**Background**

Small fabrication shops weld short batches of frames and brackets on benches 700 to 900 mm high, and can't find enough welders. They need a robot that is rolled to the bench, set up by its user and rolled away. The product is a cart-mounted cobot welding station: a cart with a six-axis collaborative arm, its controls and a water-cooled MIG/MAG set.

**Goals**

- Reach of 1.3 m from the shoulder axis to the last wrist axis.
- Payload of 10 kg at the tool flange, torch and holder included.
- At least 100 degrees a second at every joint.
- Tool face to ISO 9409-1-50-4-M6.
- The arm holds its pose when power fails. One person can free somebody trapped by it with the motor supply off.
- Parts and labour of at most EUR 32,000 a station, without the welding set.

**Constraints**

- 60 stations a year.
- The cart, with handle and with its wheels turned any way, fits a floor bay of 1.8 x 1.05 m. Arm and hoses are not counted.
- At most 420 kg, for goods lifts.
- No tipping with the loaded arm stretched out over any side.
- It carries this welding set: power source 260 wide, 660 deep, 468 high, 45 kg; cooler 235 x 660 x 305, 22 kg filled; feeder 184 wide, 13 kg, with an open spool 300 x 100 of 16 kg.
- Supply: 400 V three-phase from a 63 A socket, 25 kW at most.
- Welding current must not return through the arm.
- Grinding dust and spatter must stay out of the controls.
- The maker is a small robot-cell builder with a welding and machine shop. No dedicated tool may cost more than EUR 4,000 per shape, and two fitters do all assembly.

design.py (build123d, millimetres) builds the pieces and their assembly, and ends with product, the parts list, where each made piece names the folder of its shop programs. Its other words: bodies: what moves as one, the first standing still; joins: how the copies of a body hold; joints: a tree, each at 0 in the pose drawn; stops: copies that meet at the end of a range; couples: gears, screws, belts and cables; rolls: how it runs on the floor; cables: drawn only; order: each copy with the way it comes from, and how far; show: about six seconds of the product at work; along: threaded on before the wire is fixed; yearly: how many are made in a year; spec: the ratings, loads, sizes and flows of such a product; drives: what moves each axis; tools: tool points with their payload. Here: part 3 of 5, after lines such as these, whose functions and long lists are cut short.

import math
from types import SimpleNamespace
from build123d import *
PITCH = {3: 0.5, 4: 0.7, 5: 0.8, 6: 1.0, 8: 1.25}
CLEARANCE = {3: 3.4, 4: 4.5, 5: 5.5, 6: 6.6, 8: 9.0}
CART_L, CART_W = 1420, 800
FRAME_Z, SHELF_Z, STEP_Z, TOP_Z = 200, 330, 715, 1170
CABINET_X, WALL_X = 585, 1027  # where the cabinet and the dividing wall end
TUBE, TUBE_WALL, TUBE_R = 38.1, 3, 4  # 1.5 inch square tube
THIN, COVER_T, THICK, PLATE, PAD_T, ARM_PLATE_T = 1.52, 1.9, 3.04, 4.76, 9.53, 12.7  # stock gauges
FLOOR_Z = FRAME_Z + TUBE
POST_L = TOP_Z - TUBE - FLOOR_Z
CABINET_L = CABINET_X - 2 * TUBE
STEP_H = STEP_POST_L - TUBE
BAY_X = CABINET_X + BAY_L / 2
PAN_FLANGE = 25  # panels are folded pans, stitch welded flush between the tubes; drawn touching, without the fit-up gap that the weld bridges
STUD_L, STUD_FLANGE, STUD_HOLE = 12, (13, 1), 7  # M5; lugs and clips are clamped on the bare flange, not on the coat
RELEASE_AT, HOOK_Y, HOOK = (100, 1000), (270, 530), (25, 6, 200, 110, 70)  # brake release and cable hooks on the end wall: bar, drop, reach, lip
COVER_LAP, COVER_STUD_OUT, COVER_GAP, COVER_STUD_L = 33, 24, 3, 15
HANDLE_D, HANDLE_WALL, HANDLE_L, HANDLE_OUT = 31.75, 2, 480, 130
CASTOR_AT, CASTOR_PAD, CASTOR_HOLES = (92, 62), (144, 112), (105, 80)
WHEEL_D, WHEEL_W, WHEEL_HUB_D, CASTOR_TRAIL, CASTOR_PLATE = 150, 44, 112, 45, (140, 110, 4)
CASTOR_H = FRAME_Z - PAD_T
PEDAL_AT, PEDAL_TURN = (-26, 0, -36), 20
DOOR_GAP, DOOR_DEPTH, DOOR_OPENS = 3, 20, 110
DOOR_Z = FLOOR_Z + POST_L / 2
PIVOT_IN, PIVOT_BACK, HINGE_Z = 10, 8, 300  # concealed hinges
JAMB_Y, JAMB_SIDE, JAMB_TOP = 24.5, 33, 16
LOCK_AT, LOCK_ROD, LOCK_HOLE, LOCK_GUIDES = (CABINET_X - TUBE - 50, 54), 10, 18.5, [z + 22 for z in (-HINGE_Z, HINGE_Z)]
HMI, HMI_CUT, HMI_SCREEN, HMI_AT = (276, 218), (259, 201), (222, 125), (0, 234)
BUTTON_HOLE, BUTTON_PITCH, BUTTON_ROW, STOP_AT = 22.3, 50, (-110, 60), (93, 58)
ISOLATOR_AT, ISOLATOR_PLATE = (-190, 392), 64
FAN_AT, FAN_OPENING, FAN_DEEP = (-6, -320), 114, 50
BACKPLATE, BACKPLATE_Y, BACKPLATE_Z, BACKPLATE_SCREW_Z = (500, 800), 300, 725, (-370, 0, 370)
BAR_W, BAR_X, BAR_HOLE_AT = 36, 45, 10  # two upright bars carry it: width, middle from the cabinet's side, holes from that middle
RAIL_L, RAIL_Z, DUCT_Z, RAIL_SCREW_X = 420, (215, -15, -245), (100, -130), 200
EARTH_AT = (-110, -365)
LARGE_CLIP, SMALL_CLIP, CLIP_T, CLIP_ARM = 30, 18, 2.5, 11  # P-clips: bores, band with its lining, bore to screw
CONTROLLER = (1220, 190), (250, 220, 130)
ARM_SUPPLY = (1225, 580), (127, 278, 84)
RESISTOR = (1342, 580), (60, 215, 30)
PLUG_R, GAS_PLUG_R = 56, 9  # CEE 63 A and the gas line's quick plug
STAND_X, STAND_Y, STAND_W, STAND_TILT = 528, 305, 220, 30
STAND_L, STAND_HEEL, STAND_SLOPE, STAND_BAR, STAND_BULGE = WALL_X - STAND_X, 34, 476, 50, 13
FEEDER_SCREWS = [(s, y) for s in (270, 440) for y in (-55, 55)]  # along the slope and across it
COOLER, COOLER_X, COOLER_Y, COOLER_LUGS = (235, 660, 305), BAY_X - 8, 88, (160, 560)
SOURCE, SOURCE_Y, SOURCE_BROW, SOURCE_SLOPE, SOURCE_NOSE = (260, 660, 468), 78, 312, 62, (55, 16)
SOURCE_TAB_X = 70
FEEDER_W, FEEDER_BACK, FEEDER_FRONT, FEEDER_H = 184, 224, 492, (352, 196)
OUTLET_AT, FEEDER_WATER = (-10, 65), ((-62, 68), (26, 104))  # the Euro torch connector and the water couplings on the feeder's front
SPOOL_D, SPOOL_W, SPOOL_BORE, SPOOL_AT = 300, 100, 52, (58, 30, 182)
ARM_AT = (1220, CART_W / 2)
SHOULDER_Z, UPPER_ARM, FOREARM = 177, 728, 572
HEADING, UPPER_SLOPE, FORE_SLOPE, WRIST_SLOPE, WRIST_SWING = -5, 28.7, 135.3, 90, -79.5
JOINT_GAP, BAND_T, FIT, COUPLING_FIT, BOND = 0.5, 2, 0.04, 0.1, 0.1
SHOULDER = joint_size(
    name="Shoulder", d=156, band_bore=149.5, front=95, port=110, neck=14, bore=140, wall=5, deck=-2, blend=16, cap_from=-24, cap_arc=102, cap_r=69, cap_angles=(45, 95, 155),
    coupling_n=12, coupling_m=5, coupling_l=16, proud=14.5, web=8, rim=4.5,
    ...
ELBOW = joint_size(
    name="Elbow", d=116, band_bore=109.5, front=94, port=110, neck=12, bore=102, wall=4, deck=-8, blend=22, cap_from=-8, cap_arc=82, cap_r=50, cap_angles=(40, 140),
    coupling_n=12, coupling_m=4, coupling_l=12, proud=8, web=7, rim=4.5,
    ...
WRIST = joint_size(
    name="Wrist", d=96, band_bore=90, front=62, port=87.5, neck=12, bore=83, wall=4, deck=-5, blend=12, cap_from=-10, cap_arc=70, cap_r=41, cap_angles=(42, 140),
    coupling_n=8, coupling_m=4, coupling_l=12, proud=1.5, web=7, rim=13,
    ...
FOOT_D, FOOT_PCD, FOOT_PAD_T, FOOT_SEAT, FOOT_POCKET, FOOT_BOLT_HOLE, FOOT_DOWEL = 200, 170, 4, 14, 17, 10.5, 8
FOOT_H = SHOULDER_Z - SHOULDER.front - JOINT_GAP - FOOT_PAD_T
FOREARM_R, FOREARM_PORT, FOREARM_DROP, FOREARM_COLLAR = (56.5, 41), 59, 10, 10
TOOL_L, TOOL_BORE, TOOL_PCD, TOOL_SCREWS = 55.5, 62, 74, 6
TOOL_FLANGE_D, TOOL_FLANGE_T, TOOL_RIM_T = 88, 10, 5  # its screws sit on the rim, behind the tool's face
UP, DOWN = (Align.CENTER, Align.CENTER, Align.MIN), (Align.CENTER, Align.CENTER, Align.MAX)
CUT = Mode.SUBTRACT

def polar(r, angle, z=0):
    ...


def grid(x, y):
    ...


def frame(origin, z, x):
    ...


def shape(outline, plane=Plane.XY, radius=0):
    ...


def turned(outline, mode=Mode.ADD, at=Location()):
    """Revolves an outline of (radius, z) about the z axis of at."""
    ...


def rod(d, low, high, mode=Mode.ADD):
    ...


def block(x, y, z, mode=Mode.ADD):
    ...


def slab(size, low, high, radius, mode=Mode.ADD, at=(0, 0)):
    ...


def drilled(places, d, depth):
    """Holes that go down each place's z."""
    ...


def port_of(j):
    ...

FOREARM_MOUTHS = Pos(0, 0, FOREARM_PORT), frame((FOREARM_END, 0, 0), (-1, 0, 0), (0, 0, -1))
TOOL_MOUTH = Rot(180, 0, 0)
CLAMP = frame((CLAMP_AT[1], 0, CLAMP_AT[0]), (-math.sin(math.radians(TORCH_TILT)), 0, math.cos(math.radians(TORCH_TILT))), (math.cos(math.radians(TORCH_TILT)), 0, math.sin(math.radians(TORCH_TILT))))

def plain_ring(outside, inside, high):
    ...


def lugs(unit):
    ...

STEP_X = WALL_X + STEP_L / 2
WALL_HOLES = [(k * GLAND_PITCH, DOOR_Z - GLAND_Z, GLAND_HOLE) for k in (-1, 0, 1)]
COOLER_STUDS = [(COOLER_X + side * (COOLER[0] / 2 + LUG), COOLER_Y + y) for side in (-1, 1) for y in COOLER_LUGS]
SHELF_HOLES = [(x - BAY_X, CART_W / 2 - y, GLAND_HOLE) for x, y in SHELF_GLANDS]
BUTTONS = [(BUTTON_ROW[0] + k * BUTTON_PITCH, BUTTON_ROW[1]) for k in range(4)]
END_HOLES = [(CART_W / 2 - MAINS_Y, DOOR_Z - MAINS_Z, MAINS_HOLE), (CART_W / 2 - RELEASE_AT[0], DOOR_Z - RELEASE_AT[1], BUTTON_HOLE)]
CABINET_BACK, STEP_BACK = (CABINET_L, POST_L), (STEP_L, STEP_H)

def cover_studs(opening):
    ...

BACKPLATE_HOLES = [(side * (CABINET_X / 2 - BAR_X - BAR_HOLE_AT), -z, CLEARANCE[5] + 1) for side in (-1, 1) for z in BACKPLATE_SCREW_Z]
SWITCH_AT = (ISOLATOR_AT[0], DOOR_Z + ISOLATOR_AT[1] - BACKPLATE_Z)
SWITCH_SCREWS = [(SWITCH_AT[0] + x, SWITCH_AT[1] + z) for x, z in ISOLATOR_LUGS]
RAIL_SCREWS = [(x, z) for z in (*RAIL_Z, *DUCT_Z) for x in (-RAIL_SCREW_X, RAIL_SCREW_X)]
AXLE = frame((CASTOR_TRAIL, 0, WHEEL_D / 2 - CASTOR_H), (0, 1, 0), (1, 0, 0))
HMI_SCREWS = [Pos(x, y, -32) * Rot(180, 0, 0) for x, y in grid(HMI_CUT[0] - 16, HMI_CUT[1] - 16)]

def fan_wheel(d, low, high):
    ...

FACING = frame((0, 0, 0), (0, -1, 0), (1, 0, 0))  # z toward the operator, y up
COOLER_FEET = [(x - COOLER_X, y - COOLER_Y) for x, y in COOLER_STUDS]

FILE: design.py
def make_cooler_case():
    w, l, h = COOLER
    with BuildPart() as part:
        extrude(shape([(-w / 2, 0, 8), (-w / 2 + 35, 0), (-w / 2 + 50, 12), (w / 2 - 50, 12), (w / 2 - 35, 0), (w / 2, 0, 8), (w / 2, h, 6), (-w / 2, h, 6)], Plane.XZ), -l)
        block((-w / 2 + 2, w / 2 - 2), (30, l - 2), (14, h - 8), CUT)
        block((-w / 2 + 13, w / 2 - 13), (0, 30), (22, h), CUT)
        for x, y in COOLER_FEET:
            block(sorted((x * 0.8, x + math.copysign(9, x))), (y - 15, y + 15), (STUD_FLANGE[1], STUD_FLANGE[1] + 3))
        drilled([Pos(x, y, STUD_FLANGE[1] + 3) for x, y in COOLER_FEET], STUD_HOLE, 3)
        with Locations((BAY_X - COOLER_X, SOURCE[1] + SOURCE_Y - COOLER_Y, h)):  # the power source is screwed to this tab
            block((-SOURCE_TAB_X - 15, SOURCE_TAB_X + 15), (0, 3), (0, 34))
            drilled([frame((x, 3, 20), (0, 1, 0), (1, 0, 0)) for x in (-SOURCE_TAB_X, SOURCE_TAB_X)], CLEARANCE[6], 3)
        with Locations((0, l, 150)):
            with GridLocations(20, 0, 8, 1):
                Box(8, 6, 180, mode=CUT)
    return part.part


def cooler_opening():
    w, _, h = COOLER
    return [(-w / 2 + 27, 36), (w / 2 - 27, 36), (w / 2 - 27, h - 18), (w / 2 - 55, h - 18), (w / 2 - 75, h - 38), (75 - w / 2, h - 38), (55 - w / 2, h - 18), (27 - w / 2, h - 18)]


def make_cooler_bezel():
    w, _, h = COOLER
    with BuildPart() as part:
        block((-w / 2 + 13, w / 2 - 13), (0, 30), (22, h))
        extrude(shape(cooler_opening(), Plane.XZ), -30, mode=CUT)
        extrude(shape([(-w / 2 + 58, h), (-w / 2 + 80, h - 20), (w / 2 - 80, h - 20), (w / 2 - 58, h)], Plane.XZ), -30, mode=CUT)
    return part.part


def make_cooler_panel():
    with BuildPart() as part:
        extrude(shape(cooler_opening(), Plane.XZ.offset(-14)), -3)
    return part.part


def make_cooler_tank_neck():
    with BuildPart() as part:
        with BuildSketch(Plane.XY.offset(112)):
            with Locations((-8, -14)):
                Circle(42)
            with Locations((-8, -14)):
                Rectangle(84, 28, align=(Align.CENTER, Align.MIN))
            with Locations((0, 14)):
                Rectangle(200, 60, align=(Align.CENTER, Align.MIN), mode=CUT)
        extrude(amount=122)
        fillet(part.faces().sort_by(Axis.Z)[0].edges().filter_by(GeomType.CIRCLE), 14)
        with Locations((-8, -30)):
            rod(6, 92, 113)  # drain
        turned([(0, 234), (30, 234), (30, 238), (33, 238), (33, 262, 4), (0, 262)], at=Pos(-8, -20, 0))
    return part.part


def coupling():
    with BuildPart() as part:
        turned([(4, 0), (10, 0), (10, 14), (7, 14), (7, 18), (9, 18), (9, 32, 1), (4, 32)])
    return part.part


def make_cooler_works():
    """Tank, pump, radiator and fan, on the floor of the case."""
    with BuildPart() as part:
        slab((200, 200), 14, 230, 20, at=(0, 145))
        slab((194, 194), 17, 227, 17, CUT, at=(0, 145))
        block((-90, 90), (245, 640), (14, 20))
        with Locations(frame((0, 270, 74), (0, 1, 0), (1, 0, 0))):
            rod(70, 0, 50)
            rod(110, 50, 200)
        with Locations((0, 615, 20)):
            with GridLocations(10, 0, 18, 1):
                Box(3, 44, 230, align=UP)
        block((-90, 90), (590, 640), (250, 270))
        with Locations(frame((0, 560, 150), (0, 1, 0), (1, 0, 0))):
            fan_wheel(170, 0, 34)
    return part.part


# ---------------------------------------------------------------- power source: origin under the middle of its nose
def source_body(inset=0):
    w, l, h = SOURCE
    nose, back = SOURCE_NOSE
    plan = [(-nose, inset), (nose, inset), (w / 2 - inset, back + inset), (w / 2 - inset, l - inset), (inset - w / 2, l - inset), (inset - w / 2, back + inset)]
    with BuildPart() as part:
        extrude(shape(plan, Plane.XY.offset(28 + inset)), h - 28 - 2 * inset)
        extrude(shape([(inset - 1, SOURCE_BROW), (back + SOURCE_SLOPE + inset, h), (-20, h), (-20, SOURCE_BROW)], Plane.YZ), w, both=True, mode=CUT)
    return part.part


SOURCE_FACE = frame((0, -1, SOURCE_BROW), (0, SOURCE_BROW - SOURCE[2], sum((SOURCE_NOSE[1], SOURCE_SLOPE, 1))), (1, 0, 0))  # the sloped control face, y up the slope
SOURCE_CHEEKS = [frame((side * (SOURCE_NOSE[0] + SOURCE[0] / 2) / 2, SOURCE_NOSE[1] / 2, 0), (side * SOURCE_NOSE[1], SOURCE_NOSE[0] - SOURCE[0] / 2, 0), (SOURCE[0] / 2 - SOURCE_NOSE[0], side * SOURCE_NOSE[1], 0)) for side in (-1, 1)]
SOURCE_PANE = [(-58, 8), (58, 8), (108, 32), (104, 150), (-104, 150), (-108, 32)]


def make_power_source_case():
    w, l, h = SOURCE
    with BuildPart() as part:
        add(source_body())
        chamfer(part.edges().filter_by(Axis.Y).group_by(Axis.Z)[-1], 8)
        add(source_body(6), mode=CUT)
        block((-COOLER[0] / 2 + 30, COOLER[0] / 2 - 30), (22, l), (0, 28))
        block((-COOLER[0] / 2 + 34, COOLER[0] / 2 - 34), (26, l - 14), (4, 28), CUT)
        drilled([frame((x, l, 20), (0, 1, 0), (1, 0, 0)) for x in (-SOURCE_TAB_X, SOURCE_TAB_X)], 6, 12)
        with Locations((0, l, 170)):
            with GridLocations(20, 0, 8, 1):
                Box(8, 14, 180, mode=CUT)
    return part.part


def make_power_source_bezel():
    with BuildPart() as part:
        extrude(SOURCE_FACE * shape([(-62, 0), (62, 0), (122, 30), (120, 172, 10), (-120, 172, 10), (-122, 30)]), 5)
        extrude(SOURCE_FACE * shape(SOURCE_PANE), 5, mode=CUT)
        extrude(shape([(-SOURCE_NOSE[0], 262), (SOURCE_NOSE[0], 262), (SOURCE_NOSE[0], SOURCE_BROW + 1), (-SOURCE_NOSE[0], SOURCE_BROW + 1)], Plane.XZ), 5)
        for side, cheek in zip((-1, 1), SOURCE_CHEEKS):
            extrude(cheek * shape([(-38 * side, 262), (-38 * side, SOURCE_BROW + 1), (28 * side, SOURCE_BROW + 24), (28 * side, 300)]), 4)
    return part.part


def make_power_source_pane():
    with BuildPart() as part:
        extrude(SOURCE_FACE * shape(SOURCE_PANE), 3)
    return part.part


def make_power_source_louvre():
    with BuildPart() as part:
        block((-50, 50), (-2, 0), (42, 262))
        for k in range(6):
            extrude(shape([(0, 42), (-9, 56), (-9, 248), (0, 262)], Plane.YZ.offset(-50 + 18.4 * k)), 8)
    return part.part


def make_power_source_cheek():
    with BuildPart() as part:
        slab((50, 200), 0, 2, 6, at=(0, 162))
        slab((50, 200), 2, 6, 6, at=(0, 162))
        for y, high in ((104, 72), (204, 104)):  # two sunk fields, with a bar between them
            slab((40, high), 2, 6, 4, CUT, at=(0, y))
    return part.part


def make_welding_socket():
    with BuildPart() as part:
        turned([(6.5, 0), (14, 0), (14, 8, 1), (6.5, 8)])
    return part.part


def make_lifting_eye():
    with BuildPart() as part:
        rod(24, 0, 6)
        with Locations(Pos(0, 0, 25) * Rot(90, 0, 40)):
            Torus(17, 5)
    return part.part

def make_inverter():
    """Fan, heat sink with its transistor bridge, capacitors, transformer and choke, on the floor of the case."""
    with BuildPart() as part:
        block((-110, 110), (50, 640), (34, 38))
        with Locations((0, 420, 38)):
            with GridLocations(12, 0, 15, 1):
                Box(2, 260, 110, align=UP)
        block((-88, 88), (290, 550), (148, 160))
        with Locations((0, 350, 160)):
            with GridLocations(80, 70, 2, 2):
                Box(62, 34, 30, align=UP)
        with Locations((0, 490, 160)):
            with GridLocations(56, 56, 3, 2):
                Cylinder(25, 100, align=UP)
        slab((130, 110), 38, 170, 12, at=(0, 210))
        with Locations((0, 100, 38)):
            rod(84, 0, 110)
        with Locations(frame((0, 580, 130), (0, 1, 0), (1, 0, 0))):
            fan_wheel(170, 0, 34)
        block((-10, 10), (590, 610), (38, 110))
        block((-100, 100), (140, 144), (38, 330))  # the control board, upright across the air stream
    return part.part


# ---------------------------------------------------------------- wire feeder: x up the stand's slope from its heel, z square to it
FEEDER_FALL = (FEEDER_H[0] - FEEDER_H[1]) / (FEEDER_FRONT - FEEDER_BACK)


def feeder_outline():
    return [(FEEDER_BACK, 0), (FEEDER_FRONT, 0), (FEEDER_FRONT, FEEDER_H[1]), (FEEDER_BACK, FEEDER_H[0])]


def feeder_profile(y, inset, radius):
    with BuildSketch(Plane.XZ.offset(-y)) as sketch:
        Polygon(*feeder_outline(), align=None)
        if inset:
            offset(amount=-inset, kind=Kind.INTERSECTION)
        fillet(sketch.vertices().sort_by(Axis.X)[-2:], radius)
        fillet(sketch.vertices().sort_by(Axis.Y)[-1], radius / 2)
    return sketch.sketch


def make_feeder_frame():
    half = FEEDER_W / 2
    with BuildPart() as part:
        for y in (-half + 6, half - 6):
            extrude(feeder_profile(y, 0, 36), 6, both=True)
            extrude(feeder_profile(y, 15, 24), 6, both=True, mode=CUT)
        block((FEEDER_BACK + 22, FEEDER_FRONT - 30), (-half, 12 - half), (FEEDER_H[1] - 20, FEEDER_H[0]), CUT)  # open above the door
        block((FEEDER_BACK, FEEDER_FRONT - 36), (-half + 12, half - 12), (0, 10))
        block((FEEDER_BACK, FEEDER_BACK + 4), (-half + 12, half - 12), (10, 300))
        block((FEEDER_BACK + 3, FEEDER_BACK + 17), (-half + 12, half - 12), (FEEDER_H[0] - 32, FEEDER_H[0] - 16))  # carrying bar
        extrude(shape([(FEEDER_BACK + s, FEEDER_H[0] - s * FEEDER_FALL - dz) for s, dz in ((14, 10), (100, 3), (100, 10), (14, 17))], Plane.XZ.offset(-10)), 22 - half)
        block((FEEDER_BACK, FEEDER_BACK + 60), (-50, 30), (262, 284))
        block((FEEDER_FRONT - 34, FEEDER_FRONT - 12), (-half + 12, 20), (FEEDER_H[1] - 12, FEEDER_H[1] - 6))
        extrude(shape([(FEEDER_BACK, 6), (56, 6), (54, 225, 14), (92, 238), (FEEDER_BACK, 240)], Plane.XZ.offset(half - 14)), -8)  # spool bracket
        extrude(shape([(FEEDER_BACK - 10, 24), (110, 24), (110, 56), (168, 62), (190, 110), (FEEDER_BACK - 10, 100)], Plane.XZ.offset(half - 14), 6), -8, mode=CUT)
        extrude(shape([(84, 18), (190, 18), (190, 214), (128, 214), (128, 130), (84, 118)], Plane.XZ.offset(half - 14), 8), -4, mode=CUT)  # sunk field
        drilled([frame((s, 14 - half, z), (0, -1, 0), (1, 0, 0)) for s, z in ((72, 100), (104, 96), (96, 34))], 7, 8)
        turned([(11, 0), (20, 0), (20, 8), (11, 8)], at=frame((44, 14 - half, 72), (0, 1, 0), (1, 0, 0)))  # strain relief
        with Locations(frame((SPOOL_AT[0], 0, SPOOL_AT[2]), (0, 1, 0), (1, 0, 0))):
            block((0, 60), (-18, 18), (22 - half, 40 - half))
            rod(70, 24 - half, SPOOL_AT[1] - SPOOL_W / 2 - 0.2)
            rod(SPOOL_BORE - 0.2, 24 - half, SPOOL_AT[1] + SPOOL_W / 2 + 0.2)
            rod(20, 0, SPOOL_AT[1] + SPOOL_W / 2 + 12)
        drilled([Pos(s, y, 10) for s, y in FEEDER_SCREWS], 6, 10)
        drilled([frame((FEEDER_BACK + 4, OUTLET_AT[0], OUTLET_AT[1]), (1, 0, 0), (0, 0, 1))], 8, 4)  # wire inlet
    return part.part


def make_feeder_sole():
    with BuildPart() as part:
        slab((FEEDER_BACK - 20, FEEDER_W - 4), 0, 6, 4, at=(FEEDER_BACK / 2 + 10, 0))
    return part.part


def make_feeder_knob():
    """A lobed ring nut round the upper coupling."""
    with BuildPart() as part:
        with BuildSketch(Plane.XY.offset(14)):
            Circle(17)
            with PolarLocations(15, 6):
                Circle(6)
            Circle(7, mode=CUT)
        extrude(amount=4)
    return part.part


def make_feeder_door():
    with BuildPart() as part:
        extrude(shape([(238, 4), (482, 4), (482, 186), (238, 316)], Plane.XZ.offset(FEEDER_W / 2), 24), 4)
        extrude(shape([(274, 42), (438, 42), (438, 150), (274, 234)], Plane.XZ.offset(FEEDER_W / 2 + 4), 10), -1.5, mode=CUT)
    return part.part


def make_feeder_front():
    half = FEEDER_W / 2 - 12
    with BuildPart() as part:
        extrude(shape([(-half, 10), (half, 10), (half, 75), (20, 75, 12), (20, FEEDER_H[1] - 12), (-half, FEEDER_H[1] - 12)], Plane.YZ.offset(FEEDER_FRONT - 15)), 3)
        drilled([frame((FEEDER_FRONT - 12, *OUTLET_AT), (1, 0, 0), (0, 0, 1))], 8, 3)
    return part.part


def make_torch_connector():
    with BuildPart() as part:
        turned([(4, 0), (30, 0), (30, 5), (22, 7), (22, 20, 1), (17, 20), (17, 10), (4, 10)])
    return part.part


def make_feeder_drive():
    """Drive plate with four rolls and two pressure arms, and the gear motor behind it. The arms' tension screws, their yoke and a lid stand out above the door."""
    y, z = OUTLET_AT
    with BuildPart() as part:
        block((280, 440), (y + 10, y + 22), (10, 170))
        extrude(shape([(303, 236), (398, 204), (398, 222), (366, 240), (348, 260), (303, 264)], Plane.XZ.offset(-y)), 5, both=True)
        extrude(shape([(426, 160), (432, 160), (432, 202), (456, 188), (456, 193), (426, 210)], Plane.XZ.offset(-y - 22)), 70)
        for s, screw, top in ((320, 340, 258), (395, 400, 244)):
            for dz in (-21, 21):
                with Locations(frame((s, y + 10, z + dz), (0, -1, 0), (1, 0, 0))):
                    rod(40, 0, 18)
            block((s - 28, s + 28), (y - 8, y + 10), (z + 44, z + 58))
            with Locations((screw, y)):
                rod(18, z + 58, top)
        with Locations(frame((357, y + 22, 70), (0, 1, 0), (1, 0, 0))):
            rod(80, 0, 36)
        with Locations(frame((357, y + 46, 70), (-1, 0, 0), (0, 0, 1))):
            rod(60, 0, 120)
        block((250, 350), (62, 78), (10, 56))  # junction for current, control, gas and water
    return part.part


def make_spool_nut():
    return plain_ring(72, 20, 10)


def make_wire_spool():
    r, w = SPOOL_D / 2, SPOOL_W / 2
    with BuildPart() as part:
        turned([(SPOOL_BORE / 2, -w), (r, -w, 1), (r, 4 - w), (r - 14, 4 - w), (r - 14, w - 4), (r, w - 4), (r, w, 1), (SPOOL_BORE / 2, w)])
    return part.part


# ================================================================ where each copy stands, and the order of assembly
PIECES, PLACES, BODIES = {}, {}, {"cart": []}
JOINS, JOINTS, COUPLES, DRIVES, CABLES, ORDER = [], [], [], [], [], []
X, Y, Z = Vector(1, 0, 0), Vector(0, 1, 0), Vector(0, 0, 1)
CART_GREY, ARM_GREY, PALE_BLUE = "#e2e2df paint", "#8c8fa3 paint", "#b4c7da"


def made(name, material, finish, folder=None):
    PIECES[name] = {"folder": folder or name.lower().replace(" ", "_"), "material": material, "finish": finish}


def bought(name, sold_as, material, finish, grams, threads=(), **more):
    PIECES[name] = {"bought": sold_as, "material": material, "finish": finish, "grams": grams, **({"threads": list(threads)} if threads else {}), **more}


def point(place, *at):
    return (place * Pos(*(at or (0, 0, 0)))).position


def way(place, *direction):
    return point(place, *(direction or (0, 0, 1))) - place.position


def thread(place, d, depth, pitch=None, male=False):
    return {"male": male, "d": d, "pitch": pitch or PITCH[d], "from": point(place), "to": point(place, 0, 0, -depth)}


def put(piece, place, body="cart"):
    PLACES.setdefault(piece, []).append(place)
    name = f"{piece}-{len(PLACES[piece])}"
    BODIES.setdefault(body, []).append(name)
    return name


def step(steps, copies, come_from=None, travel=60, **more):
    steps.append({"put": [copies] if isinstance(copies, str) else list(copies), **({"from": come_from, "travel": travel} if come_from is not None else {}), **more})


def group(name):
    ORDER.append({"group": name, "steps": []})
    return ORDER[-1]["steps"]


def screws(steps, kind, m, length, places, body="cart", lift=0, aside=None):
    """Screws with thread lock; those that point one way go in together, from aside where there is no straight way."""
    piece = f"{kind} screw M{m}x{length}"
    PIECES[piece] = {"bought": f"{dict(Cap='ISO4762', Countersunk='ISO10642', Button='ISO7380')[kind]} M{m}x{length}"}
    names = [put(piece, place, body) for place in places]
    if aside:
        step(steps, names, path=[way(places[0]) * (length + 2 + lift), aside])
    elif all((way(place) - way(places[0])).length < 1e-6 for place in places):
        step(steps, names, way(places[0]), length + 2 + lift)
    else:
        for name, place in zip(names, places):
            step(steps, name, way(place), length + 2)
    return names


def join(kind, first, *others):
    JOINS.extend([first, other, kind] for other in others)


def hinge(name, on, moves, at, axis, **more):
    JOINTS.append({"name": name, "type": "hinge", "on": on, "moves": moves, "at": at, "axis": axis, **more})


def upright(origin, outward):
    """The frame of a panel whose face looks outward."""
    return frame(origin, -outward, Z.cross(outward))


def level(origin):
    return frame(origin, -Z, X)


def welded(piece, place, come_from, *onto, travel=60):
    name = put(piece, place)
    step(CART_STEPS, name, come_from, travel)
    join("weld", name, *onto)
    return name


def tube(piece, start, along, come_from, *onto):
    return welded(piece, frame(start, along, Z if along.Z == 0 else X), come_from, *onto)


def over_stud(place):
    """The way in: straight, or to the cabinet's end wall through the open back."""
    return {"path": [X * 100, Y * 750]} if way(place).dot(X) > 0.9 else {"come_from": way(place), "travel": STUD_L + 10}


def stud(place, sheet, steps=None, body="cart"):
    """Welded on before the coat, and masked."""
    name = put("Weld stud", place, body)
    step(CART_STEPS if steps is None else steps, name, **over_stud(place))
    join("weld", name, sheet)


def fix(steps, piece, place, stud_at, high, body="cart"):
    """A lug or clip on its stud, under a serrated nut."""
    step(steps, put(piece, place, body), **over_stud(place))
    step(steps, put("Flange nut", stud_at * Pos(0, 0, high), body), **over_stud(place))


def earth(steps, place, body="cart"):
    fix(steps, "Earth lug", place * Pos(0, 0, STUD_FLANGE[1]), place, STUD_FLANGE[1] + 1, body)


def capped(rail, start, along, length):
    for origin, outward in ((Vector(start), -along), (Vector(start) + along * length, along)):
        welded("Tube cap", frame(origin, outward, Z), outward, rail, travel=10)


# ---------------------------------------------------------------- the weldment: MAG fillet welds on the tubes, stitch welds on the sheet
for name in ("Long rail", "Cross rail", "Top rail", "Post", "Step post", "Cabinet rail", "Bay rail", "Step rail", "Tube cap", "Castor pad", "Backplate bar", "Arm plate", "Handle bar", "Handle arm",
             "Stand side", "Stand base", "Stand top"):
    made(name, "mild steel S235", CART_GREY)
for name in ("End wall", "Wall panel", "Side jamb", "Top jamb", "Cabinet floor", "Roof panel", "Bay floor", "Shelf", "Step floor", "Step side panel", "Step end panel", "Door", "Cabinet cover", "Step cover"):
    made(name, "steel DC01", CART_GREY)
made("Backplate", "galvanised steel DX51D", "zinc steel")

bought("Weld stud", "short-cycle weld stud M5 x 12 with large flange 13, steel 4.8, copper plated", "mild steel S235", "copper plated steel", 2.6, [thread(Pos(0, 0, STUD_L), 5, STUD_L - 2, male=True)])
bought("Flange nut", "serrated flange nut M5, DIN 6923", "steel", "zinc steel", 1.9, [thread(Pos(0, 0, 5), 5, 5)])
PIECES["Nut M4"] = {"bought": "ISO4032 M4"}
STEP_UNITS = {"Arm controller": CONTROLLER, "Arm supply": ARM_SUPPLY, "Braking resistor": RESISTOR}

CART_STEPS, HALF = [], TUBE / 2
SIDE_Y, FRAME_X = (HALF, CART_W - HALF), (HALF, CABINET_X - HALF, WALL_X - HALF, CART_L - HALF)
LONG = [tube("Long rail", (THICK, SIDE_Y[0], FRAME_Z + HALF), X, None)]
BASE_CROSS = [tube("Cross rail", (x, TUBE, FRAME_Z + HALF), Y, Z, LONG[0]) for x in FRAME_X]
LONG.append(tube("Long rail", (THICK, SIDE_Y[1], FRAME_Z + HALF), X, Y, *BASE_CROSS))
for rail, y in zip(LONG, SIDE_Y):
    capped(rail, (THICK, y, FRAME_Z + HALF), X, CART_L - 2 * THICK)
CASTORS = [(x, y) for x in (CASTOR_AT[0], CART_L - CASTOR_AT[0]) for y in (CASTOR_AT[1], CART_W - CASTOR_AT[1])]
for x, y in CASTORS:
    welded("Castor pad", Pos(x, y, CASTOR_H), -Z, LONG[y > CART_W / 2], BASE_CROSS[-(x > CART_L / 2)])
for k, (piece, x) in enumerate((("Cabinet floor", CABINET_X / 2), ("Bay floor", BAY_X), ("Step floor", STEP_X))):
    welded(piece, level((x, CART_W / 2, FLOOR_Z)), Z, *LONG, *BASE_CROSS[k:k + 2])
for x, y in [spot for unit in STEP_UNITS.values() for spot in lugs(unit)]:
    stud(Pos(x, y, FLOOR_Z), "Step floor-1")
POSTS = [[tube("Post" if x < WALL_X else "Step post", (x, y, FLOOR_Z), Z, Z, rail) for y, rail in zip(SIDE_Y, LONG)] for x in FRAME_X]
SHELF_RAILS = [tube("Bay rail", (CABINET_X, y, SHELF_Z - HALF), X, Y * (1 if side else -1), POSTS[1][side], POSTS[2][side]) for side, y in enumerate(SIDE_Y)]
BARS = [welded("Backplate bar", frame((x, y, DOOR_Z), outward, Z.cross(outward)), Z, rail)
        for x, y, outward, rail in ((BAR_X, BACKPLATE_Y, -Y, BASE_CROSS[0]), (CABINET_X - BAR_X, BACKPLATE_Y - PLATE, Y, BASE_CROSS[1]))]
TOPS = [tube("Top rail", (x, THICK, TOP_Z - HALF), Y, Z, *POSTS[k], *BARS[k:k + 1]) for k, x in enumerate(FRAME_X[:3])]
for rail, x in zip(TOPS, FRAME_X):
    capped(rail, (x, THICK, TOP_Z - HALF), Y, CART_W - 2 * THICK)
CABINET_RAILS = [tube("Cabinet rail", (TUBE, y, TOP_Z - HALF), X, Z, *TOPS[:2]) for y in SIDE_Y]
WALLS = [upright((x, CART_W / 2, DOOR_Z), outward) for x, outward in ((0, -X), (CABINET_X, X), (WALL_X, X))]
END_WALL, *INNER_WALLS = [welded("Wall panel" if k else "End wall", place, -way(place), *POSTS[k], TOPS[k], BASE_CROSS[k]) for k, place in enumerate(WALLS)]
# The nuts of the inner walls' glands lie under the shelf, so they are welded on; the glands are screwed in from the cabinet and the step
bought("Gland weld nut", "weld nut M25 x 1.5, steel", "mild steel S235", CART_GREY, 15, [thread(Pos(0, 0, 5), 25, 5, 1.5)])
WALL_GLANDS = [WALLS[1] * Pos(x, y, THIN) for x, y, _ in WALL_HOLES], [WALLS[2] * Pos(x, y) * Rot(180, 0, 0) for x, y, _ in WALL_HOLES]
for wall, places in zip(INNER_WALLS, WALL_GLANDS):
    for place in places:
        welded("Gland weld nut", place * Pos(0, 0, -THIN - 5), -way(place), wall, travel=40)
SHELF = level((BAY_X, CART_W / 2, SHELF_Z))
welded("Shelf", SHELF, Z, *SHELF_RAILS, travel=TOP_Z - SHELF_Z + PAN_FLANGE + 5)
for x, y in COOLER_STUDS:
    stud(Pos(x, y, SHELF_Z), "Shelf-1")
BAY_TOP = tube("Bay rail", (CABINET_X, SIDE_Y[1], TOP_Z - HALF), X, Z, *TOPS[1:])
welded("Roof panel", level((CABINET_X / 2, CART_W / 2, TOP_Z)), Z, *TOPS[:2], *CABINET_RAILS)
STEP_RAIL_Z, STEP_MID = STEP_Z - ARM_PLATE_T - HALF, FLOOR_Z + STEP_H / 2
STEP_RAILS = [tube("Step rail", (WALL_X, y, STEP_RAIL_Z), X, Z, POSTS[2][side], POSTS[3][side]) for side, y in enumerate(SIDE_Y)]
STEP_CROSS = [tube("Cross rail", (FRAME_X[3], TUBE, STEP_RAIL_Z), Y, Z, *POSTS[3]), tube("Cross rail", (WALL_X + HALF + 12, TUBE, STEP_RAIL_Z), Y, Z, *STEP_RAILS)]
welded("Step side panel", upright((STEP_X, 0, STEP_MID), -Y), -Y, POSTS[2][0], POSTS[3][0], LONG[0], STEP_RAILS[0])
welded("Step end panel", upright((CART_L, CART_W / 2, STEP_MID), X), X, *POSTS[3], BASE_CROSS[3], STEP_CROSS[0])
welded("Arm plate", Pos((CART_L + WALL_X) / 2, CART_W / 2, STEP_Z - ARM_PLATE_T), Z, *STEP_RAILS, *STEP_CROSS)

bought("Cover stud", "shouldered weld stud M5 x 15, shoulder 11 x 3, stainless steel", "stainless steel 304", "stainless steel", 4, [thread(Pos(0, 0, COVER_STUD_L), 5, COVER_STUD_L - COVER_GAP - 1, male=True)])
CABINET_COVER_AT, STEP_COVER_AT = [upright((x, CART_W + COVER_GAP + COVER_T, z), Y) for x, z in ((CABINET_X / 2, DOOR_Z), (STEP_X, STEP_MID))]
for place, opening, posts, rail in ((CABINET_COVER_AT, CABINET_BACK, POSTS[:2], CABINET_RAILS[1]), (STEP_COVER_AT, STEP_BACK, POSTS[2:], STEP_RAILS[1])):
    for x, y in cover_studs(opening):
        carrier = posts[x < 0][1] if abs(x) > opening[0] / 2 else rail if y < 0 else LONG[1]
        welded("Cover stud", place * Pos(x, y, COVER_T + COVER_GAP) * Rot(180, 0, 0), Y, carrier, travel=10)
for side, post in ((1, POSTS[0][0]), (-1, POSTS[1][0])):
    welded("Side jamb", frame((CABINET_X / 2 - side * (CABINET_L / 2 - JAMB_SIDE + 2 * COVER_T), JAMB_Y + COVER_T, DOOR_Z), -Y, -Z * side), -Y, post)
for side, rail in ((1, LONG[0]), (-1, CABINET_RAILS[0])):
    welded("Top jamb", frame((CABINET_X / 2, JAMB_Y + COVER_T, DOOR_Z - side * (POST_L / 2 - JAMB_TOP + 2 * COVER_T)), -Y, X * side), -Y, rail)

HANDLE_Y = (CART_W - HANDLE_L) / 2
HANDLE_ARMS = [welded("Handle arm", frame((0, y, TOP_Z - HALF), -X, out), -X, TOPS[0]) for y, out in ((HANDLE_Y, -Y), (CART_W - HANDLE_Y, Y))]
welded("Handle bar", frame((-HANDLE_OUT, HANDLE_Y, TOP_Z - HALF), Y, -X), -X, *HANDLE_ARMS)
bought("Cable hook", "weld-on cable hook, flat bar 25 x 6, 110 deep, 30 kg", "mild steel S235", CART_GREY, 410)
for y in HOOK_Y:  # for the mains lead, and for the work lead and gas hose
    welded("Cable hook", Pos(0, y, TOP_Z - 12), -X, TOPS[0], travel=20)

FEEDER = Pos(STAND_X, STAND_Y + STAND_W / 2, TOP_Z + STAND_HEEL) * Rot(0, -STAND_TILT, 0)
STAND_FOOT = welded("Stand base", Pos(STAND_X + STAND_L / 2, STAND_Y + STAND_W / 2, TOP_Z), Z, *TOPS[1:])
STAND_SIDES = [welded("Stand side", frame((STAND_X, y, TOP_Z), -Y, X), Z, STAND_FOOT, *TOPS[1:]) for y in (STAND_Y + PLATE, STAND_Y + STAND_W)]
welded("Stand top", FEEDER * Pos(STAND_SLOPE / 2, 0, -PLATE), way(FEEDER), *STAND_SIDES)

# ---------------------------------------------------------------- door
HINGE, LOCK = "concealed weld-on cabinet hinge with stop at 110 degrees, pin 5", "weld-on rod lock for a cabinet door, quarter turn with detent, two hook cams, double-bit key 5"
bought("Hinge frame leaf", HINGE, "mild steel S235", CART_GREY, 30)
bought("Hinge door leaf", HINGE, "mild steel S235", CART_GREY, 20)
bought("Lock rod", LOCK, "steel", "zinc steel", 590)
bought("Lock guide", LOCK, "mild steel S235", CART_GREY, 90)
bought("Lock keeper", "weld-on pin keeper for a rod lock, pin 8, 40 deep", "mild steel S235", CART_GREY, 60)
bought("Door gasket", "polyurethane foam gasket 8 x 6, foamed in place", "foam", "dark grey rubber", 30)
PIVOT = Vector(TUBE + DOOR_GAP + PIVOT_IN, PIVOT_BACK, DOOR_Z)
DOOR_FACE, LOCK_PLACE = frame((CABINET_X / 2, 0, DOOR_Z), -Y, X), Pos(*LOCK_AT, DOOR_Z)
DOOR_STEPS = group("door")
DOOR = put("Door", upright((CABINET_X / 2, 0, DOOR_Z), -Y), "door")
KEEPERS = [put("Lock keeper", LOCK_PLACE * Pos(0, 0, z), "door") for z in (-HINGE_Z, HINGE_Z)]
step(DOOR_STEPS, DOOR)
step(DOOR_STEPS, KEEPERS, Y, 30)
join("weld", DOOR, *KEEPERS)
# Earth studs, and cable clamps: for the mains cores on the end wall, on each side of the hinge, and for the feeder's bundle
FRAME_EARTH, DOOR_EARTH = frame((THIN, 110, 330), X, Y), DOOR_FACE * frame((-195, -120, -THIN), -Z, -Y)
MAINS_CLIPS = [frame((THIN, 270, z), X, -Y) for z in (670, 860)]
SIGNAL_CLIPS = frame((THIN, 150, 520), X, Y), DOOR_FACE * frame((-145, -45, -THIN), -Z, -X)
BUNDLE_CLIP = frame((CABINET_X + 75, CART_W, TOP_Z - HALF), Y, -X)
CLIPS = [(place, SMALL_CLIP, END_WALL, "cart") for place in (*MAINS_CLIPS, SIGNAL_CLIPS[0])] + [(SIGNAL_CLIPS[1], SMALL_CLIP, DOOR, "door"), (BUNDLE_CLIP, LARGE_CLIP, BAY_TOP, "cart")]
for place, bore, sheet, body in CLIPS:
    stud(place * Pos(bore / 2 + CLIP_ARM, 0, 0), sheet, DOOR_STEPS if body == "door" else None, body)
stud(FRAME_EARTH, END_WALL)
stud(DOOR_EARTH, DOOR, DOOR_STEPS, "door")
for z in (-HINGE_Z, HINGE_Z):
    leaves = put("Hinge frame leaf", Pos(PIVOT + Z * z)), put("Hinge door leaf", Pos(PIVOT + Z * z), "door")
    step(DOOR_STEPS, leaves, Y, 40)
    join("weld", leaves[0], "Side jamb-1")
    join("weld", leaves[1], DOOR)
step(CART_STEPS, "@door", -Y, 80)
LOCK_PARTS = [put("Lock rod", LOCK_PLACE, "lock"), *[put("Lock guide", LOCK_PLACE * Pos(0, 0, z)) for z in LOCK_GUIDES]]
step(CART_STEPS, LOCK_PARTS, path=[Z * 40, Y * 80, -X * 100, Y * 750])
join("weld", POSTS[1][0], *LOCK_PARTS[1:])
DOOR_SEAL = put("Door gasket", upright((CABINET_X / 2, THIN, DOOR_Z), -Y), "door")  # foamed onto the open door, after the last weld and the coat
step(CART_STEPS, DOOR_SEAL, in_place="poured")
join("glue", DOOR, DOOR_SEAL)
hinge("lock", "cart", "lock", LOCK_PLACE.position, Z, range=[0, 90], holds_by=LOCK_PARTS[:2])
hinge("door", "cart", "door", PIVOT, -Z, range=[0, DOOR_OPENS], after={"lock": 90}, holds_by=[LOCK_PARTS[0], KEEPERS[0]])
STOPS = [{"joint": "door", "at": DOOR_OPENS, "between": [DOOR, "Hinge frame leaf-1"]}]

# ---------------------------------------------------------------- castors: all four lock wheel and swivel
CASTOR = "swivel castor with leading wheel and swivel brake, 150 x 44 PU, plate 140 x 110, 300 kg"
for part, material, finish, grams in (("plate", "zinc steel", "zinc steel", 720), ("fork", "zinc steel", "zinc steel", 900), ("wheel", "cast iron", "#6e7174 paint", 950),
                                      ("tread", "polyurethane", "#f2ab00 plastic", 380), ("pedal", "zinc steel", "zinc steel", 110)):
    bought(f"Braked castor {part}", CASTOR, material, finish, grams)
WHEELS = []
for k, (x, y) in enumerate(CASTORS, 1):
    place = Pos(x, y, CASTOR_H)
    parts = [put(f"Braked castor {part}", place * at, body) for part, at, body in (("plate", Pos(), "cart"), ("fork", Pos(), f"fork {k}"), ("wheel", AXLE, f"wheel {k}"),
                                                                                   ("tread", AXLE, f"wheel {k}"), ("pedal", Pos(PEDAL_AT), f"pedal {k}"))]
    hinge(f"swivel {k}", "cart", f"fork {k}", place.position, Z)
    hinge(f"wheel {k}", f"fork {k}", f"wheel {k}", (place * AXLE).position, Y)
    hinge(f"pedal {k}", f"fork {k}", f"pedal {k}", point(place, *PEDAL_AT), -Y, range=[0, PEDAL_TURN], holds_by=[parts[4], parts[1]])
    WHEELS.append([f"wheel {k}", parts[3]])
    step(CART_STEPS, parts, -Z, 20)
    for side in (-1, 1):
        screws(CART_STEPS, "Cap", 8, 12, [place * Pos(a, b, -CASTOR_PLATE[2]) * Rot(180, 0, 0) for a, b in grid(*CASTOR_HOLES) if b * side > 0], aside=Y * side * 120)

# ---------------------------------------------------------------- controls in the door
BARREL = thread(Pos(0, 0, 0), 22, 14, 1, True)
BARREL_NUT = thread(Pos(0, 0, -THIN), 22, 13, 1)
TOUCH_PANEL, BUTTON, STOP = "touch panel 10 inch, 24 V 8 W, Ethernet", "push button head 22 mm, green", "emergency stop head 22 mm, mushroom 40, twist release"
ISOLATOR = "door coupling handle 22 mm for a main isolator with a 6 mm shaft, red and yellow, with door interlock"
bought("Touch panel", TOUCH_PANEL, "PC-ABS", "#70777d plastic", 950, [thread(place, 4, 10) for place in HMI_SCREWS])
bought("Touch screen", TOUCH_PANEL, "glass", "white plastic", 150)
bought("Screen gasket", TOUCH_PANEL, "rubber EPDM", "dark grey rubber", 4)
bought("Touch panel clamp", "mounting frame for a 10 inch touch panel", "PA6-GF30", "black plastic", 160)
bought("Button bezel", BUTTON, "PA6-GF30", "#55585a plastic", 12, [BARREL])
bought("Button head", BUTTON, "PC", "#3ccf45 plastic", 6)
bought("Button contacts", "push button switch block 1 NO, 48 V 3 A, with ring nut", "PA6-GF30", "black plastic", 25, [BARREL_NUT])
bought("Stop button collar", STOP, "zinc", "chrome", 30, [BARREL])
bought("Stop button head", STOP, "PC", "#e81212 plastic", 12)
bought("Stop button contacts", "emergency stop switch block 2 NC, 24 V 3 A, with ring nut", "PA6-GF30", "black plastic", 35, [BARREL_NUT])
bought("Isolator plate", ISOLATOR, "PA6-GF30", "#d9c400 plastic", 40, [BARREL])
bought("Isolator knob", ISOLATOR, "PA6-GF30", "#cc4a0c plastic", 32)
bought("Isolator nut", "ring nut M22 x 1, nylon", "PA6-GF30", "black plastic", 3.5, [thread(Pos(0, 0, -THIN), 22, 8, 1)])
bought("Filter fan", "snap-in filter fan 150 x 150, cut-out 125, IP54, 24 V 5 W", "ABS", "#e2e2df plastic", 420)
for front, rear, spots in ((("Touch panel", "Screen gasket", "Touch screen"), "Touch panel clamp", [HMI_AT]), (("Button bezel", "Button head"), "Button contacts", BUTTONS),
                           (("Stop button collar", "Stop button head"), "Stop button contacts", [STOP_AT]), (("Isolator plate", "Isolator knob"), "Isolator nut", [ISOLATOR_AT])):
    for spot in spots:
        step(CART_STEPS, [put(piece, DOOR_FACE * Pos(*spot), "door") for piece in front], -Y, 60)
        step(CART_STEPS, put(rear, DOOR_FACE * Pos(*spot), "door"), Y, 60)
bought("Release key", "key switch head 22 mm, spring return", "zinc", "chrome", 45, [BARREL])
bought("Release key contacts", "key switch block 2 NO and 2 NC with positive opening, 48 V 3 A, with ring nut", "PA6-GF30", "black plastic", 55, [BARREL_NUT])
RELEASE = frame((0, *RELEASE_AT), -X, -Y)
step(CART_STEPS, put("Release key", RELEASE), -X, 30)
step(CART_STEPS, put("Release key contacts", RELEASE), path=[X * 80, Y * 750])
join("glue", "Screen gasket-1", "Touch screen-1", "Touch panel-1")
screws(CART_STEPS, "Cap", 4, 12, [DOOR_FACE * Pos(*HMI_AT) * place * Pos(0, 0, 4) for place in HMI_SCREWS], "door")
DOOR_FAN = put("Filter fan", upright((CABINET_X / 2, 0, DOOR_Z), -Y) * Pos(FAN_AT[0], -FAN_AT[1]), "door")
step(CART_STEPS, DOOR_FAN, -Y, 60)
join("snap", DOOR_FAN, DOOR)

# ---------------------------------------------------------------- backplate, glands and the units in the step
BACKPLATE_AT = frame((CABINET_X / 2, BACKPLATE_Y, BACKPLATE_Z), Y, X)
BACK_FACE = frame(BACKPLATE_AT.position, -Y, X)
# piece: what is sold, colour, grams, (width, height, depth, poles), rail, places along it
DEVICES = {
    "Welder breaker": ("circuit breaker 3 pole C50, 400 V, rail mounted", "white", 380, (54, 84, 76, 3), 0, [-95]),
    "Control breaker": ("circuit breaker 2 pole C16, 230 V, rail mounted", "white", 250, (36, 84, 76, 2), 0, [-45]),
    "Control supply": ("power supply 230 V to 24 V 5 A 120 W, rail mounted", "grey", 600, (40, 124, 120, 4), 0, [5]),
    "Brake supply": ("power supply 230 V to 48 V 2.5 A 120 W, rail mounted", "grey", 600, (40, 124, 120, 4), 0, [170]),
    "Contactor": ("safety contactor 3 pole 18 A with mirror contact, coil 24 V with suppressor", "dark grey", 490, (45, 78, 100, 4), 0, [60, 115]),
    "Safety relay": ("safety relay PL e, two channels with cross-fault detection, monitored reset, feedback loop, 6 NO, 24 V", "yellow", 330, (45, 100, 120, 6), 1, [100]),
    "PLC": ("PLC 24 V, 14 inputs, 10 outputs, Ethernet", "dark grey", 420, (110, 100, 82, 14), 1, [-110]),
    "Network switch": ("Ethernet switch, 5 ports, 24 V 2 W", "grey", 160, (45, 100, 94, 3), 1, [0]),
    "Terminal row": ("terminal blocks 16 mm2 76 A, row of 12 with earth terminals and cover", "grey", 380, (144, 58, 54, 12), 2, [-110, 60]),
}
bought("DIN rail", "top hat rail EN 60715 35 x 7.5, 420 long", "zinc steel", "zinc steel", 150)
bought("Wiring duct", "slotted wiring duct 40 x 60, 420 long", "PVC", "grey plastic", 110)
bought("Earth lug", "ring terminal M5 for 10 mm2, earth", "copper", "tin", 4.5)
BACK_STEPS = group("backplate")
step(BACK_STEPS, put("Backplate", BACKPLATE_AT))
RAILS = [put("DIN rail", BACK_FACE * Pos(0, z)) for z in RAIL_Z]
step(BACK_STEPS, RAILS + [put("Wiring duct", BACK_FACE * Pos(0, z)) for z in DUCT_Z] + [put("Earth lug", BACK_FACE * Pos(*EARTH_AT))], -Y, 10)
for x, rail, piece in [(x, rail, piece) for piece, (*_, rail, spots) in DEVICES.items() for x in spots]:
    sold_as, colour, grams = DEVICES[piece][:3]
    bought(piece, sold_as, "PC-ABS V0", f"{colour} plastic", grams)
    device = put(piece, BACK_FACE * Pos(x, RAIL_Z[rail]))
    step(BACK_STEPS, device, -Y, 70)
    join("snap", device, RAILS[rail])
MAIN_SWITCH = "main switch 4 pole 63 A 400 V, base mounted, with terminal shrouds and a 6 mm shaft for a door coupling"
bought("Isolator switch", MAIN_SWITCH, "PA6-GF30", "grey plastic", 330)
bought("Isolator shaft", MAIN_SWITCH, "steel", "zinc steel", 68)
step(BACK_STEPS, [put(piece, BACK_FACE * Pos(*SWITCH_AT)) for piece in ("Isolator switch", "Isolator shaft")], -Y, 20)
screws(BACK_STEPS, "Cap", 4, 12, [BACK_FACE * Pos(*spot, 3) for spot in SWITCH_SCREWS], lift=70)
screws(BACK_STEPS, "Button", 4, 8, [BACK_FACE * Pos(x, z, 1) for x, z in RAIL_SCREWS])
screws(BACK_STEPS, "Button", 5, 10, [BACK_FACE * Pos(*EARTH_AT, 1)])
step(BACK_STEPS, [put(nut, BACK_FACE * Pos(*spot, -THICK) * Rot(180, 0, 0)) for nut, spots in (("Nut M4", RAIL_SCREWS + SWITCH_SCREWS), ("Flange nut", [EARTH_AT])) for spot in spots], Y, 15)

bought("Cable gland", "cable gland M25, nylon, with strain relief", "PA6", "grey plastic", 15, [thread(Pos(0, 0, 0), 25, 10, 1.5, True)])
bought("Gland nut", "locknut M25, nylon", "PA6", "grey plastic", 2.5, [thread(Pos(0, 0, 5), 25, 5, 1.5)])
bought("Mains gland", "cable gland M40 x 1.5, cable 22 to 32 mm, nylon, IP68", "PA6", "grey plastic", 65, [thread(Pos(0, 0, 0), 40, 13, 1.5, True)])
bought("Mains gland nut", "locknut M40, nylon", "PA6", "grey plastic", 7, [thread(Pos(0, 0, 7), 40, 7, 1.5)])
for places in WALL_GLANDS:
    step(CART_STEPS, [put("Cable gland", place) for place in places], path=[way(places[0]) * 110, Z * 160, Y * 500])
step(CART_STEPS, put("Mains gland", WALLS[0] * Pos(*END_HOLES[0][:2]) * Rot(180, 0, 0)), -X, 20)
step(CART_STEPS, put("Mains gland nut", WALLS[0] * Pos(*END_HOLES[0][:2], THIN)), path=[X * 90, Y * 650])
step(CART_STEPS, [put("Cable gland", SHELF * Pos(x, y) * Rot(180, 0, 0)) for x, y, _ in SHELF_HOLES], path=[Z * 20, Y * 150])
step(CART_STEPS, [put("Gland nut", SHELF * Pos(x, y, THICK)) for x, y, _ in SHELF_HOLES], path=[-Z * 50, Y * 150])
for bore, grams in ((LARGE_CLIP, 20), (SMALL_CLIP, 13)):
    bought(f"Cable clamp {bore}", f"cable clamp, P-clip {bore} mm, band 15 wide, rubber-lined steel, M5", "steel", "zinc steel", grams)
for place, bore, _, body in CLIPS:
    fix(CART_STEPS, f"Cable clamp {bore}", place, place * Pos(bore / 2 + CLIP_ARM, 0, 0), CLIP_T, body)
earth(CART_STEPS, FRAME_EARTH)
earth(CART_STEPS, DOOR_EARTH, "door")
step(CART_STEPS, "@backplate", Y, CART_W)
screws(CART_STEPS, "Button", 5, 8, [BACKPLATE_AT * Pos(x, y, THICK) for x, y, _ in BACKPLATE_HOLES])

bought("Arm controller", "six-axis robot controller, 24 V and 48 V in, electronic fuse 30 A, CAN and Ethernet, safety inputs", "steel", "dark grey paint", 5200)
bought("Arm supply", "enclosed power supply 230 V to 48 V 42 A 2000 W, current limited", "aluminium", "aluminium", 3000)
bought("Braking resistor", "braking resistor 2.2 ohm 300 W, aluminium case", "aluminium", "aluminium", 700)
for piece, unit in STEP_UNITS.items():
    step(CART_STEPS, put(piece, Pos(*unit[0], FLOOR_Z)), path=[Z * 60, Y * 800])
    step(CART_STEPS, [put("Flange nut", Pos(x, y, FLOOR_Z + STUD_FLANGE[1] + 2)) for x, y in lugs(unit)], path=[Z * 200, Y * 800])

# ---------------------------------------------------------------- welding set
COOLER_AT, SOURCE_AT = Pos(COOLER_X, COOLER_Y, SHELF_Z), Pos(BAY_X, SOURCE_Y, SHELF_Z + COOLER[2])
WATER_COOLER, POWER_SOURCE, WIRE_FEEDER = "torch water cooler 1.5 kW, 5 l, pump 400 V 250 W", "MIG/MAG inverter power source 500 A, 400 V three-phase", "MIG/MAG feeder, four rolls, 42 V, 0.8 to 25 m/min, Euro connector"
CRIMSON, RED, SLATE = "#b8063c paint", "#d80d0d paint", "#595b5c plastic"
REAR_TAB = [frame((x, SOURCE[1], 20), Y, X) for x in (-SOURCE_TAB_X, SOURCE_TAB_X)]
FEEDER_PANEL = FEEDER * frame((FEEDER_FRONT - 12, 0, 0), X, Y)
# connections at the back
WATER_PORTS = [COOLER_AT * frame((x, COOLER[1], 272), Y, X) for x in (-35, -10)]
COOLER_INLET = COOLER_AT * frame((60, COOLER[1], 272), Y, X)
SOURCE_PORTS = {name: SOURCE_AT * frame((x, SOURCE[1], z), Y, X) for name, x, z in (("mains", -102, 290), ("plus", -102, 400), ("feeder", -62, 400), ("work", 10, 300), ("cooler", 56, 300), ("robot", 102, 290))}

# unit: (piece, material, finish, grams, places)
WELDING_SET = {
    WATER_COOLER: [("Cooler case", "steel", CRIMSON, 7000, [COOLER_AT]), ("Cooler bezel", "ABS", SLATE, 300, [COOLER_AT]), ("Cooler panel", "steel", "#d4d4d4 paint", 400, [COOLER_AT]),
                   ("Cooler tank neck", "HDPE", "#d3e6cf plastic", 500, [COOLER_AT]), ("Cooler works", "aluminium", "aluminium", 13500, [COOLER_AT]),
                   ("Cooler coupling", "brass", "brass", 40, [COOLER_AT * Pos(x, 14, 68) * FACING for x in (22, 62)] + WATER_PORTS), ("Cooler filter", "PA6", "black plastic", 8, [COOLER_AT * Pos(48, 14, 135) * FACING]),
                   ("Cooler socket", "PA6", "black plastic", 8, [COOLER_INLET])],
    POWER_SOURCE: [("Power source case", "steel", RED, 11000, [SOURCE_AT]), ("Power source bezel", "PC-ABS", SLATE, 300, [SOURCE_AT]), ("Power source pane", "PC", "#c9c9c9 plastic", 150, [SOURCE_AT]),
                   ("Power source louvre", "PC-ABS", "#47494a plastic", 200, [SOURCE_AT]), ("Power source cheek", "PC-ABS", "#47494a plastic", 60, [SOURCE_AT * cheek for cheek in SOURCE_CHEEKS]),
                   ("Welding socket", "brass", "brass", 32, [SOURCE_AT * SOURCE_CHEEKS[0] * Pos(0, y, 2) for y in (100, 200)]),
                   ("Front plus socket", "brass", RED, 32, [SOURCE_AT * SOURCE_CHEEKS[1] * Pos(0, 100, 2)]), ("Rear socket", "PA6", "black plastic", 10, list(SOURCE_PORTS.values())),
                   ("Lifting eye", "steel", "#c9a0c4 paint", 110, [SOURCE_AT * Pos(0, 210, SOURCE[2])]), ("Inverter", "aluminium", "aluminium", 32500, [SOURCE_AT])],
    WIRE_FEEDER: [("Feeder frame", "steel", CRIMSON, 5900, [FEEDER]), ("Feeder door", "ABS", "#dcdcdc plastic", 600, [FEEDER]), ("Feeder front", "steel", "#cfd3e6 paint", 400, [FEEDER]),
                  ("Feeder drive", "aluminium", "#8d8f8c paint", 5500, [FEEDER]), ("Torch connector", "brass", "#7fa3c4 plastic", 200, [FEEDER_PANEL * Pos(*OUTLET_AT)]),
                  ("Feeder coupling", "brass", "#dccb2a plastic", 40, [FEEDER_PANEL * Pos(*spot) for spot in FEEDER_WATER]),
                  ("Feeder knob", "PA6", "#c9cc12 plastic", 6, [FEEDER_PANEL * Pos(*FEEDER_WATER[1])]), ("Feeder sole", "aluminium", "#cfd3e6 paint", 590, [FEEDER]),
                  ("Feeder socket", "zinc", "#9c9eb0 paint", 30, [FEEDER_PANEL * Pos(58, 52)]),
                  ("Feeder stud", "PA6", "white plastic", 10, [FEEDER * Pos(s, 14 - FEEDER_W / 2, z) * FACING for s, z in ((77, 188), (113, 168), (83, 140))])],
}
for sold_as, parts in WELDING_SET.items():
    for piece, material, finish, grams, _ in parts:
        bought(piece, sold_as, material, finish, grams)
    copies = [put(piece, place) for piece, *_, places in parts for place in places]
    if sold_as == WATER_COOLER:
        step(CART_STEPS, copies, path=[Z * (STUD_L + 5), -Y * 800])
        step(CART_STEPS, [put("Flange nut", Pos(x, y, SHELF_Z + STUD_FLANGE[1] + 3)) for x, y in COOLER_STUDS], Z, STUD_L + 10)
    elif sold_as == POWER_SOURCE:
        step(CART_STEPS, copies, -Y, 800)
        screws(CART_STEPS, "Cap", 6, 12, [SOURCE_AT * tab * Pos(0, 0, 3) for tab in REAR_TAB])
    else:
        step(CART_STEPS, copies, way(FEEDER), 30)
        screws(CART_STEPS, "Cap", 6, 12, [FEEDER * Pos(s, y, -PLATE) * Rot(180, 0, 0) for s, y in FEEDER_SCREWS])
PIECES["Power source case"]["threads"] = [thread(tab, 6, 12) for tab in REAR_TAB]
PIECES["Feeder frame"]["threads"] = [thread(Pos(s, y, 10), 6, 10) for s, y in FEEDER_SCREWS] + [thread(frame(SPOOL_AT, Y, X) * Pos(0, 0, SPOOL_W / 2 + 12), 20, 11.8, 2.5, True)]
bought("Wire spool", "spool D300, 15 kg of 1.2 mm steel welding wire", "steel", "#b0b2ac plastic", 15700)
bought("Spool nut", "retaining nut M20 for a spool hub", "PA6", "black plastic", 40, [thread(Pos(0, 0, 10), 20, 10, 2.5)])
SPOOL = FEEDER * frame(SPOOL_AT, Y, X)
step(CART_STEPS, put("Wire spool", SPOOL, "spool"), Y, SPOOL_W + 5)
step(CART_STEPS, put("Spool nut", SPOOL * Pos(0, 0, SPOOL_W / 2 + 0.2)), Y, 15)
hinge("spool", "cart", "spool", SPOOL.position, Y)  # the wire turns it, against a brake inside the feeder's hub
bought("Mains plug", "CEE plug 63 A 400 V, 5 pole", "PA6", "red plastic", 800)
bought("Work clamp", "screw-type work return clamp 600 A", "brass", "brass", 1100)
bought("Gas plug", "quick plug for a shielding gas hose 6 x 3, ISO 7289", "brass", "brass", 40)
MAINS_PLUG, WORK_CLAMP, GAS_PLUG = frame((-170, 640, PLUG_R), Z, Y), frame((640, 1010, 0), Z, -X), frame((330, 900, GAS_PLUG_R), Z, -X)  # on the floor beside and behind the cart
step(CART_STEPS, [put("Mains plug", MAINS_PLUG), put("Work clamp", WORK_CLAMP), put("Gas plug", GAS_PLUG)], Z, 20)

# ---------------------------------------------------------------- the arm's frames
ACROSS = polar(1, HEADING)


def in_plane(slope):
    return Z.cross(ACROSS) * math.cos(math.radians(slope)) + Z * math.sin(math.radians(slope))


BASE = Pos(*ARM_AT, STEP_Z)
WRIST_STEP = WRIST.front + JOINT_GAP + WRIST.port
UPPER_WAY, FORE_WAY, WRIST_WAY = in_plane(UPPER_SLOPE), in_plane(FORE_SLOPE), in_plane(WRIST_SLOPE)
TOOL_WAY = ACROSS * math.cos(math.radians(WRIST_SWING)) + WRIST_WAY.cross(ACROSS) * math.sin(math.radians(WRIST_SWING))
J1 = frame(point(BASE, 0, 0, SHOULDER_Z), Z, ACROSS)
J2 = frame(point(J1, SHOULDER.port + JOINT_GAP + SHOULDER.front, 0, 0), ACROSS, UPPER_WAY)
J3 = frame(point(J2, UPPER_ARM, 0, 0), ACROSS, -UPPER_WAY)
UPPER_TUBE = frame(point(J2, SHOULDER.port - SHOULDER.neck, 0, 0), UPPER_WAY, ACROSS)
FORE = frame(point(J3, 0, 0, -ELBOW.front - JOINT_GAP - FOREARM_PORT), ACROSS, FORE_WAY)
J4 = frame(point(FORE, FOREARM, 0, 0), -ACROSS, -FORE_WAY)
J5 = frame(point(J4, 0, 0, -WRIST_STEP), -WRIST_WAY, -ACROSS)
J6 = frame(point(J5, 0, 0, -WRIST_STEP), -TOOL_WAY, -WRIST_WAY)
TOOL = frame(point(J6, 0, 0, -WRIST.front - JOINT_GAP), TOOL_WAY, WRIST_WAY)
FOOT = BASE * Pos(0, 0, FOOT_PAD_T)
FLANGE = TOOL * Pos(0, 0, TOOL_L)
BRACKET = FLANGE * Pos(0, 0, TOOL_FLANGE_T)
TORCH = BRACKET * CLAMP
# The ranges are the arm's own. On this cart the shoulder would meet the wall, so the controller holds the base to -110 and +120,
# and the torch hose lets wrist 3 turn half a turn each way; these settings are left out of the ranges
# name, size, frame, the housing's body, the output's body, the mouth that takes the output flange, range from the pose, speed
ELBOW_FOLD = FORE_SLOPE - UPPER_SLOPE
AXES = [("base", SHOULDER, J1, "shoulder", "cart", FOOT * Pos(0, 0, FOOT_H), [-360, 360], 120),
        ("shoulder", SHOULDER, J2, "upper arm", "shoulder", J1 * port_of(SHOULDER), [-360, 360], 120),
        ("elbow", ELBOW, J3, "upper arm", "forearm", FORE * FOREARM_MOUTHS[0], [-160 - ELBOW_FOLD, 160 - ELBOW_FOLD], 180),
        ("wrist 1", WRIST, J4, "forearm", "wrist 1", J5 * port_of(WRIST), [-360, 360], 180),
        ("wrist 2", WRIST, J5, "wrist 1", "wrist 2", J6 * port_of(WRIST), [-360, 360], 180),
        ("wrist 3", WRIST, J6, "wrist 2", "tool", TOOL * TOOL_MOUTH, [-360, 360], 180)]
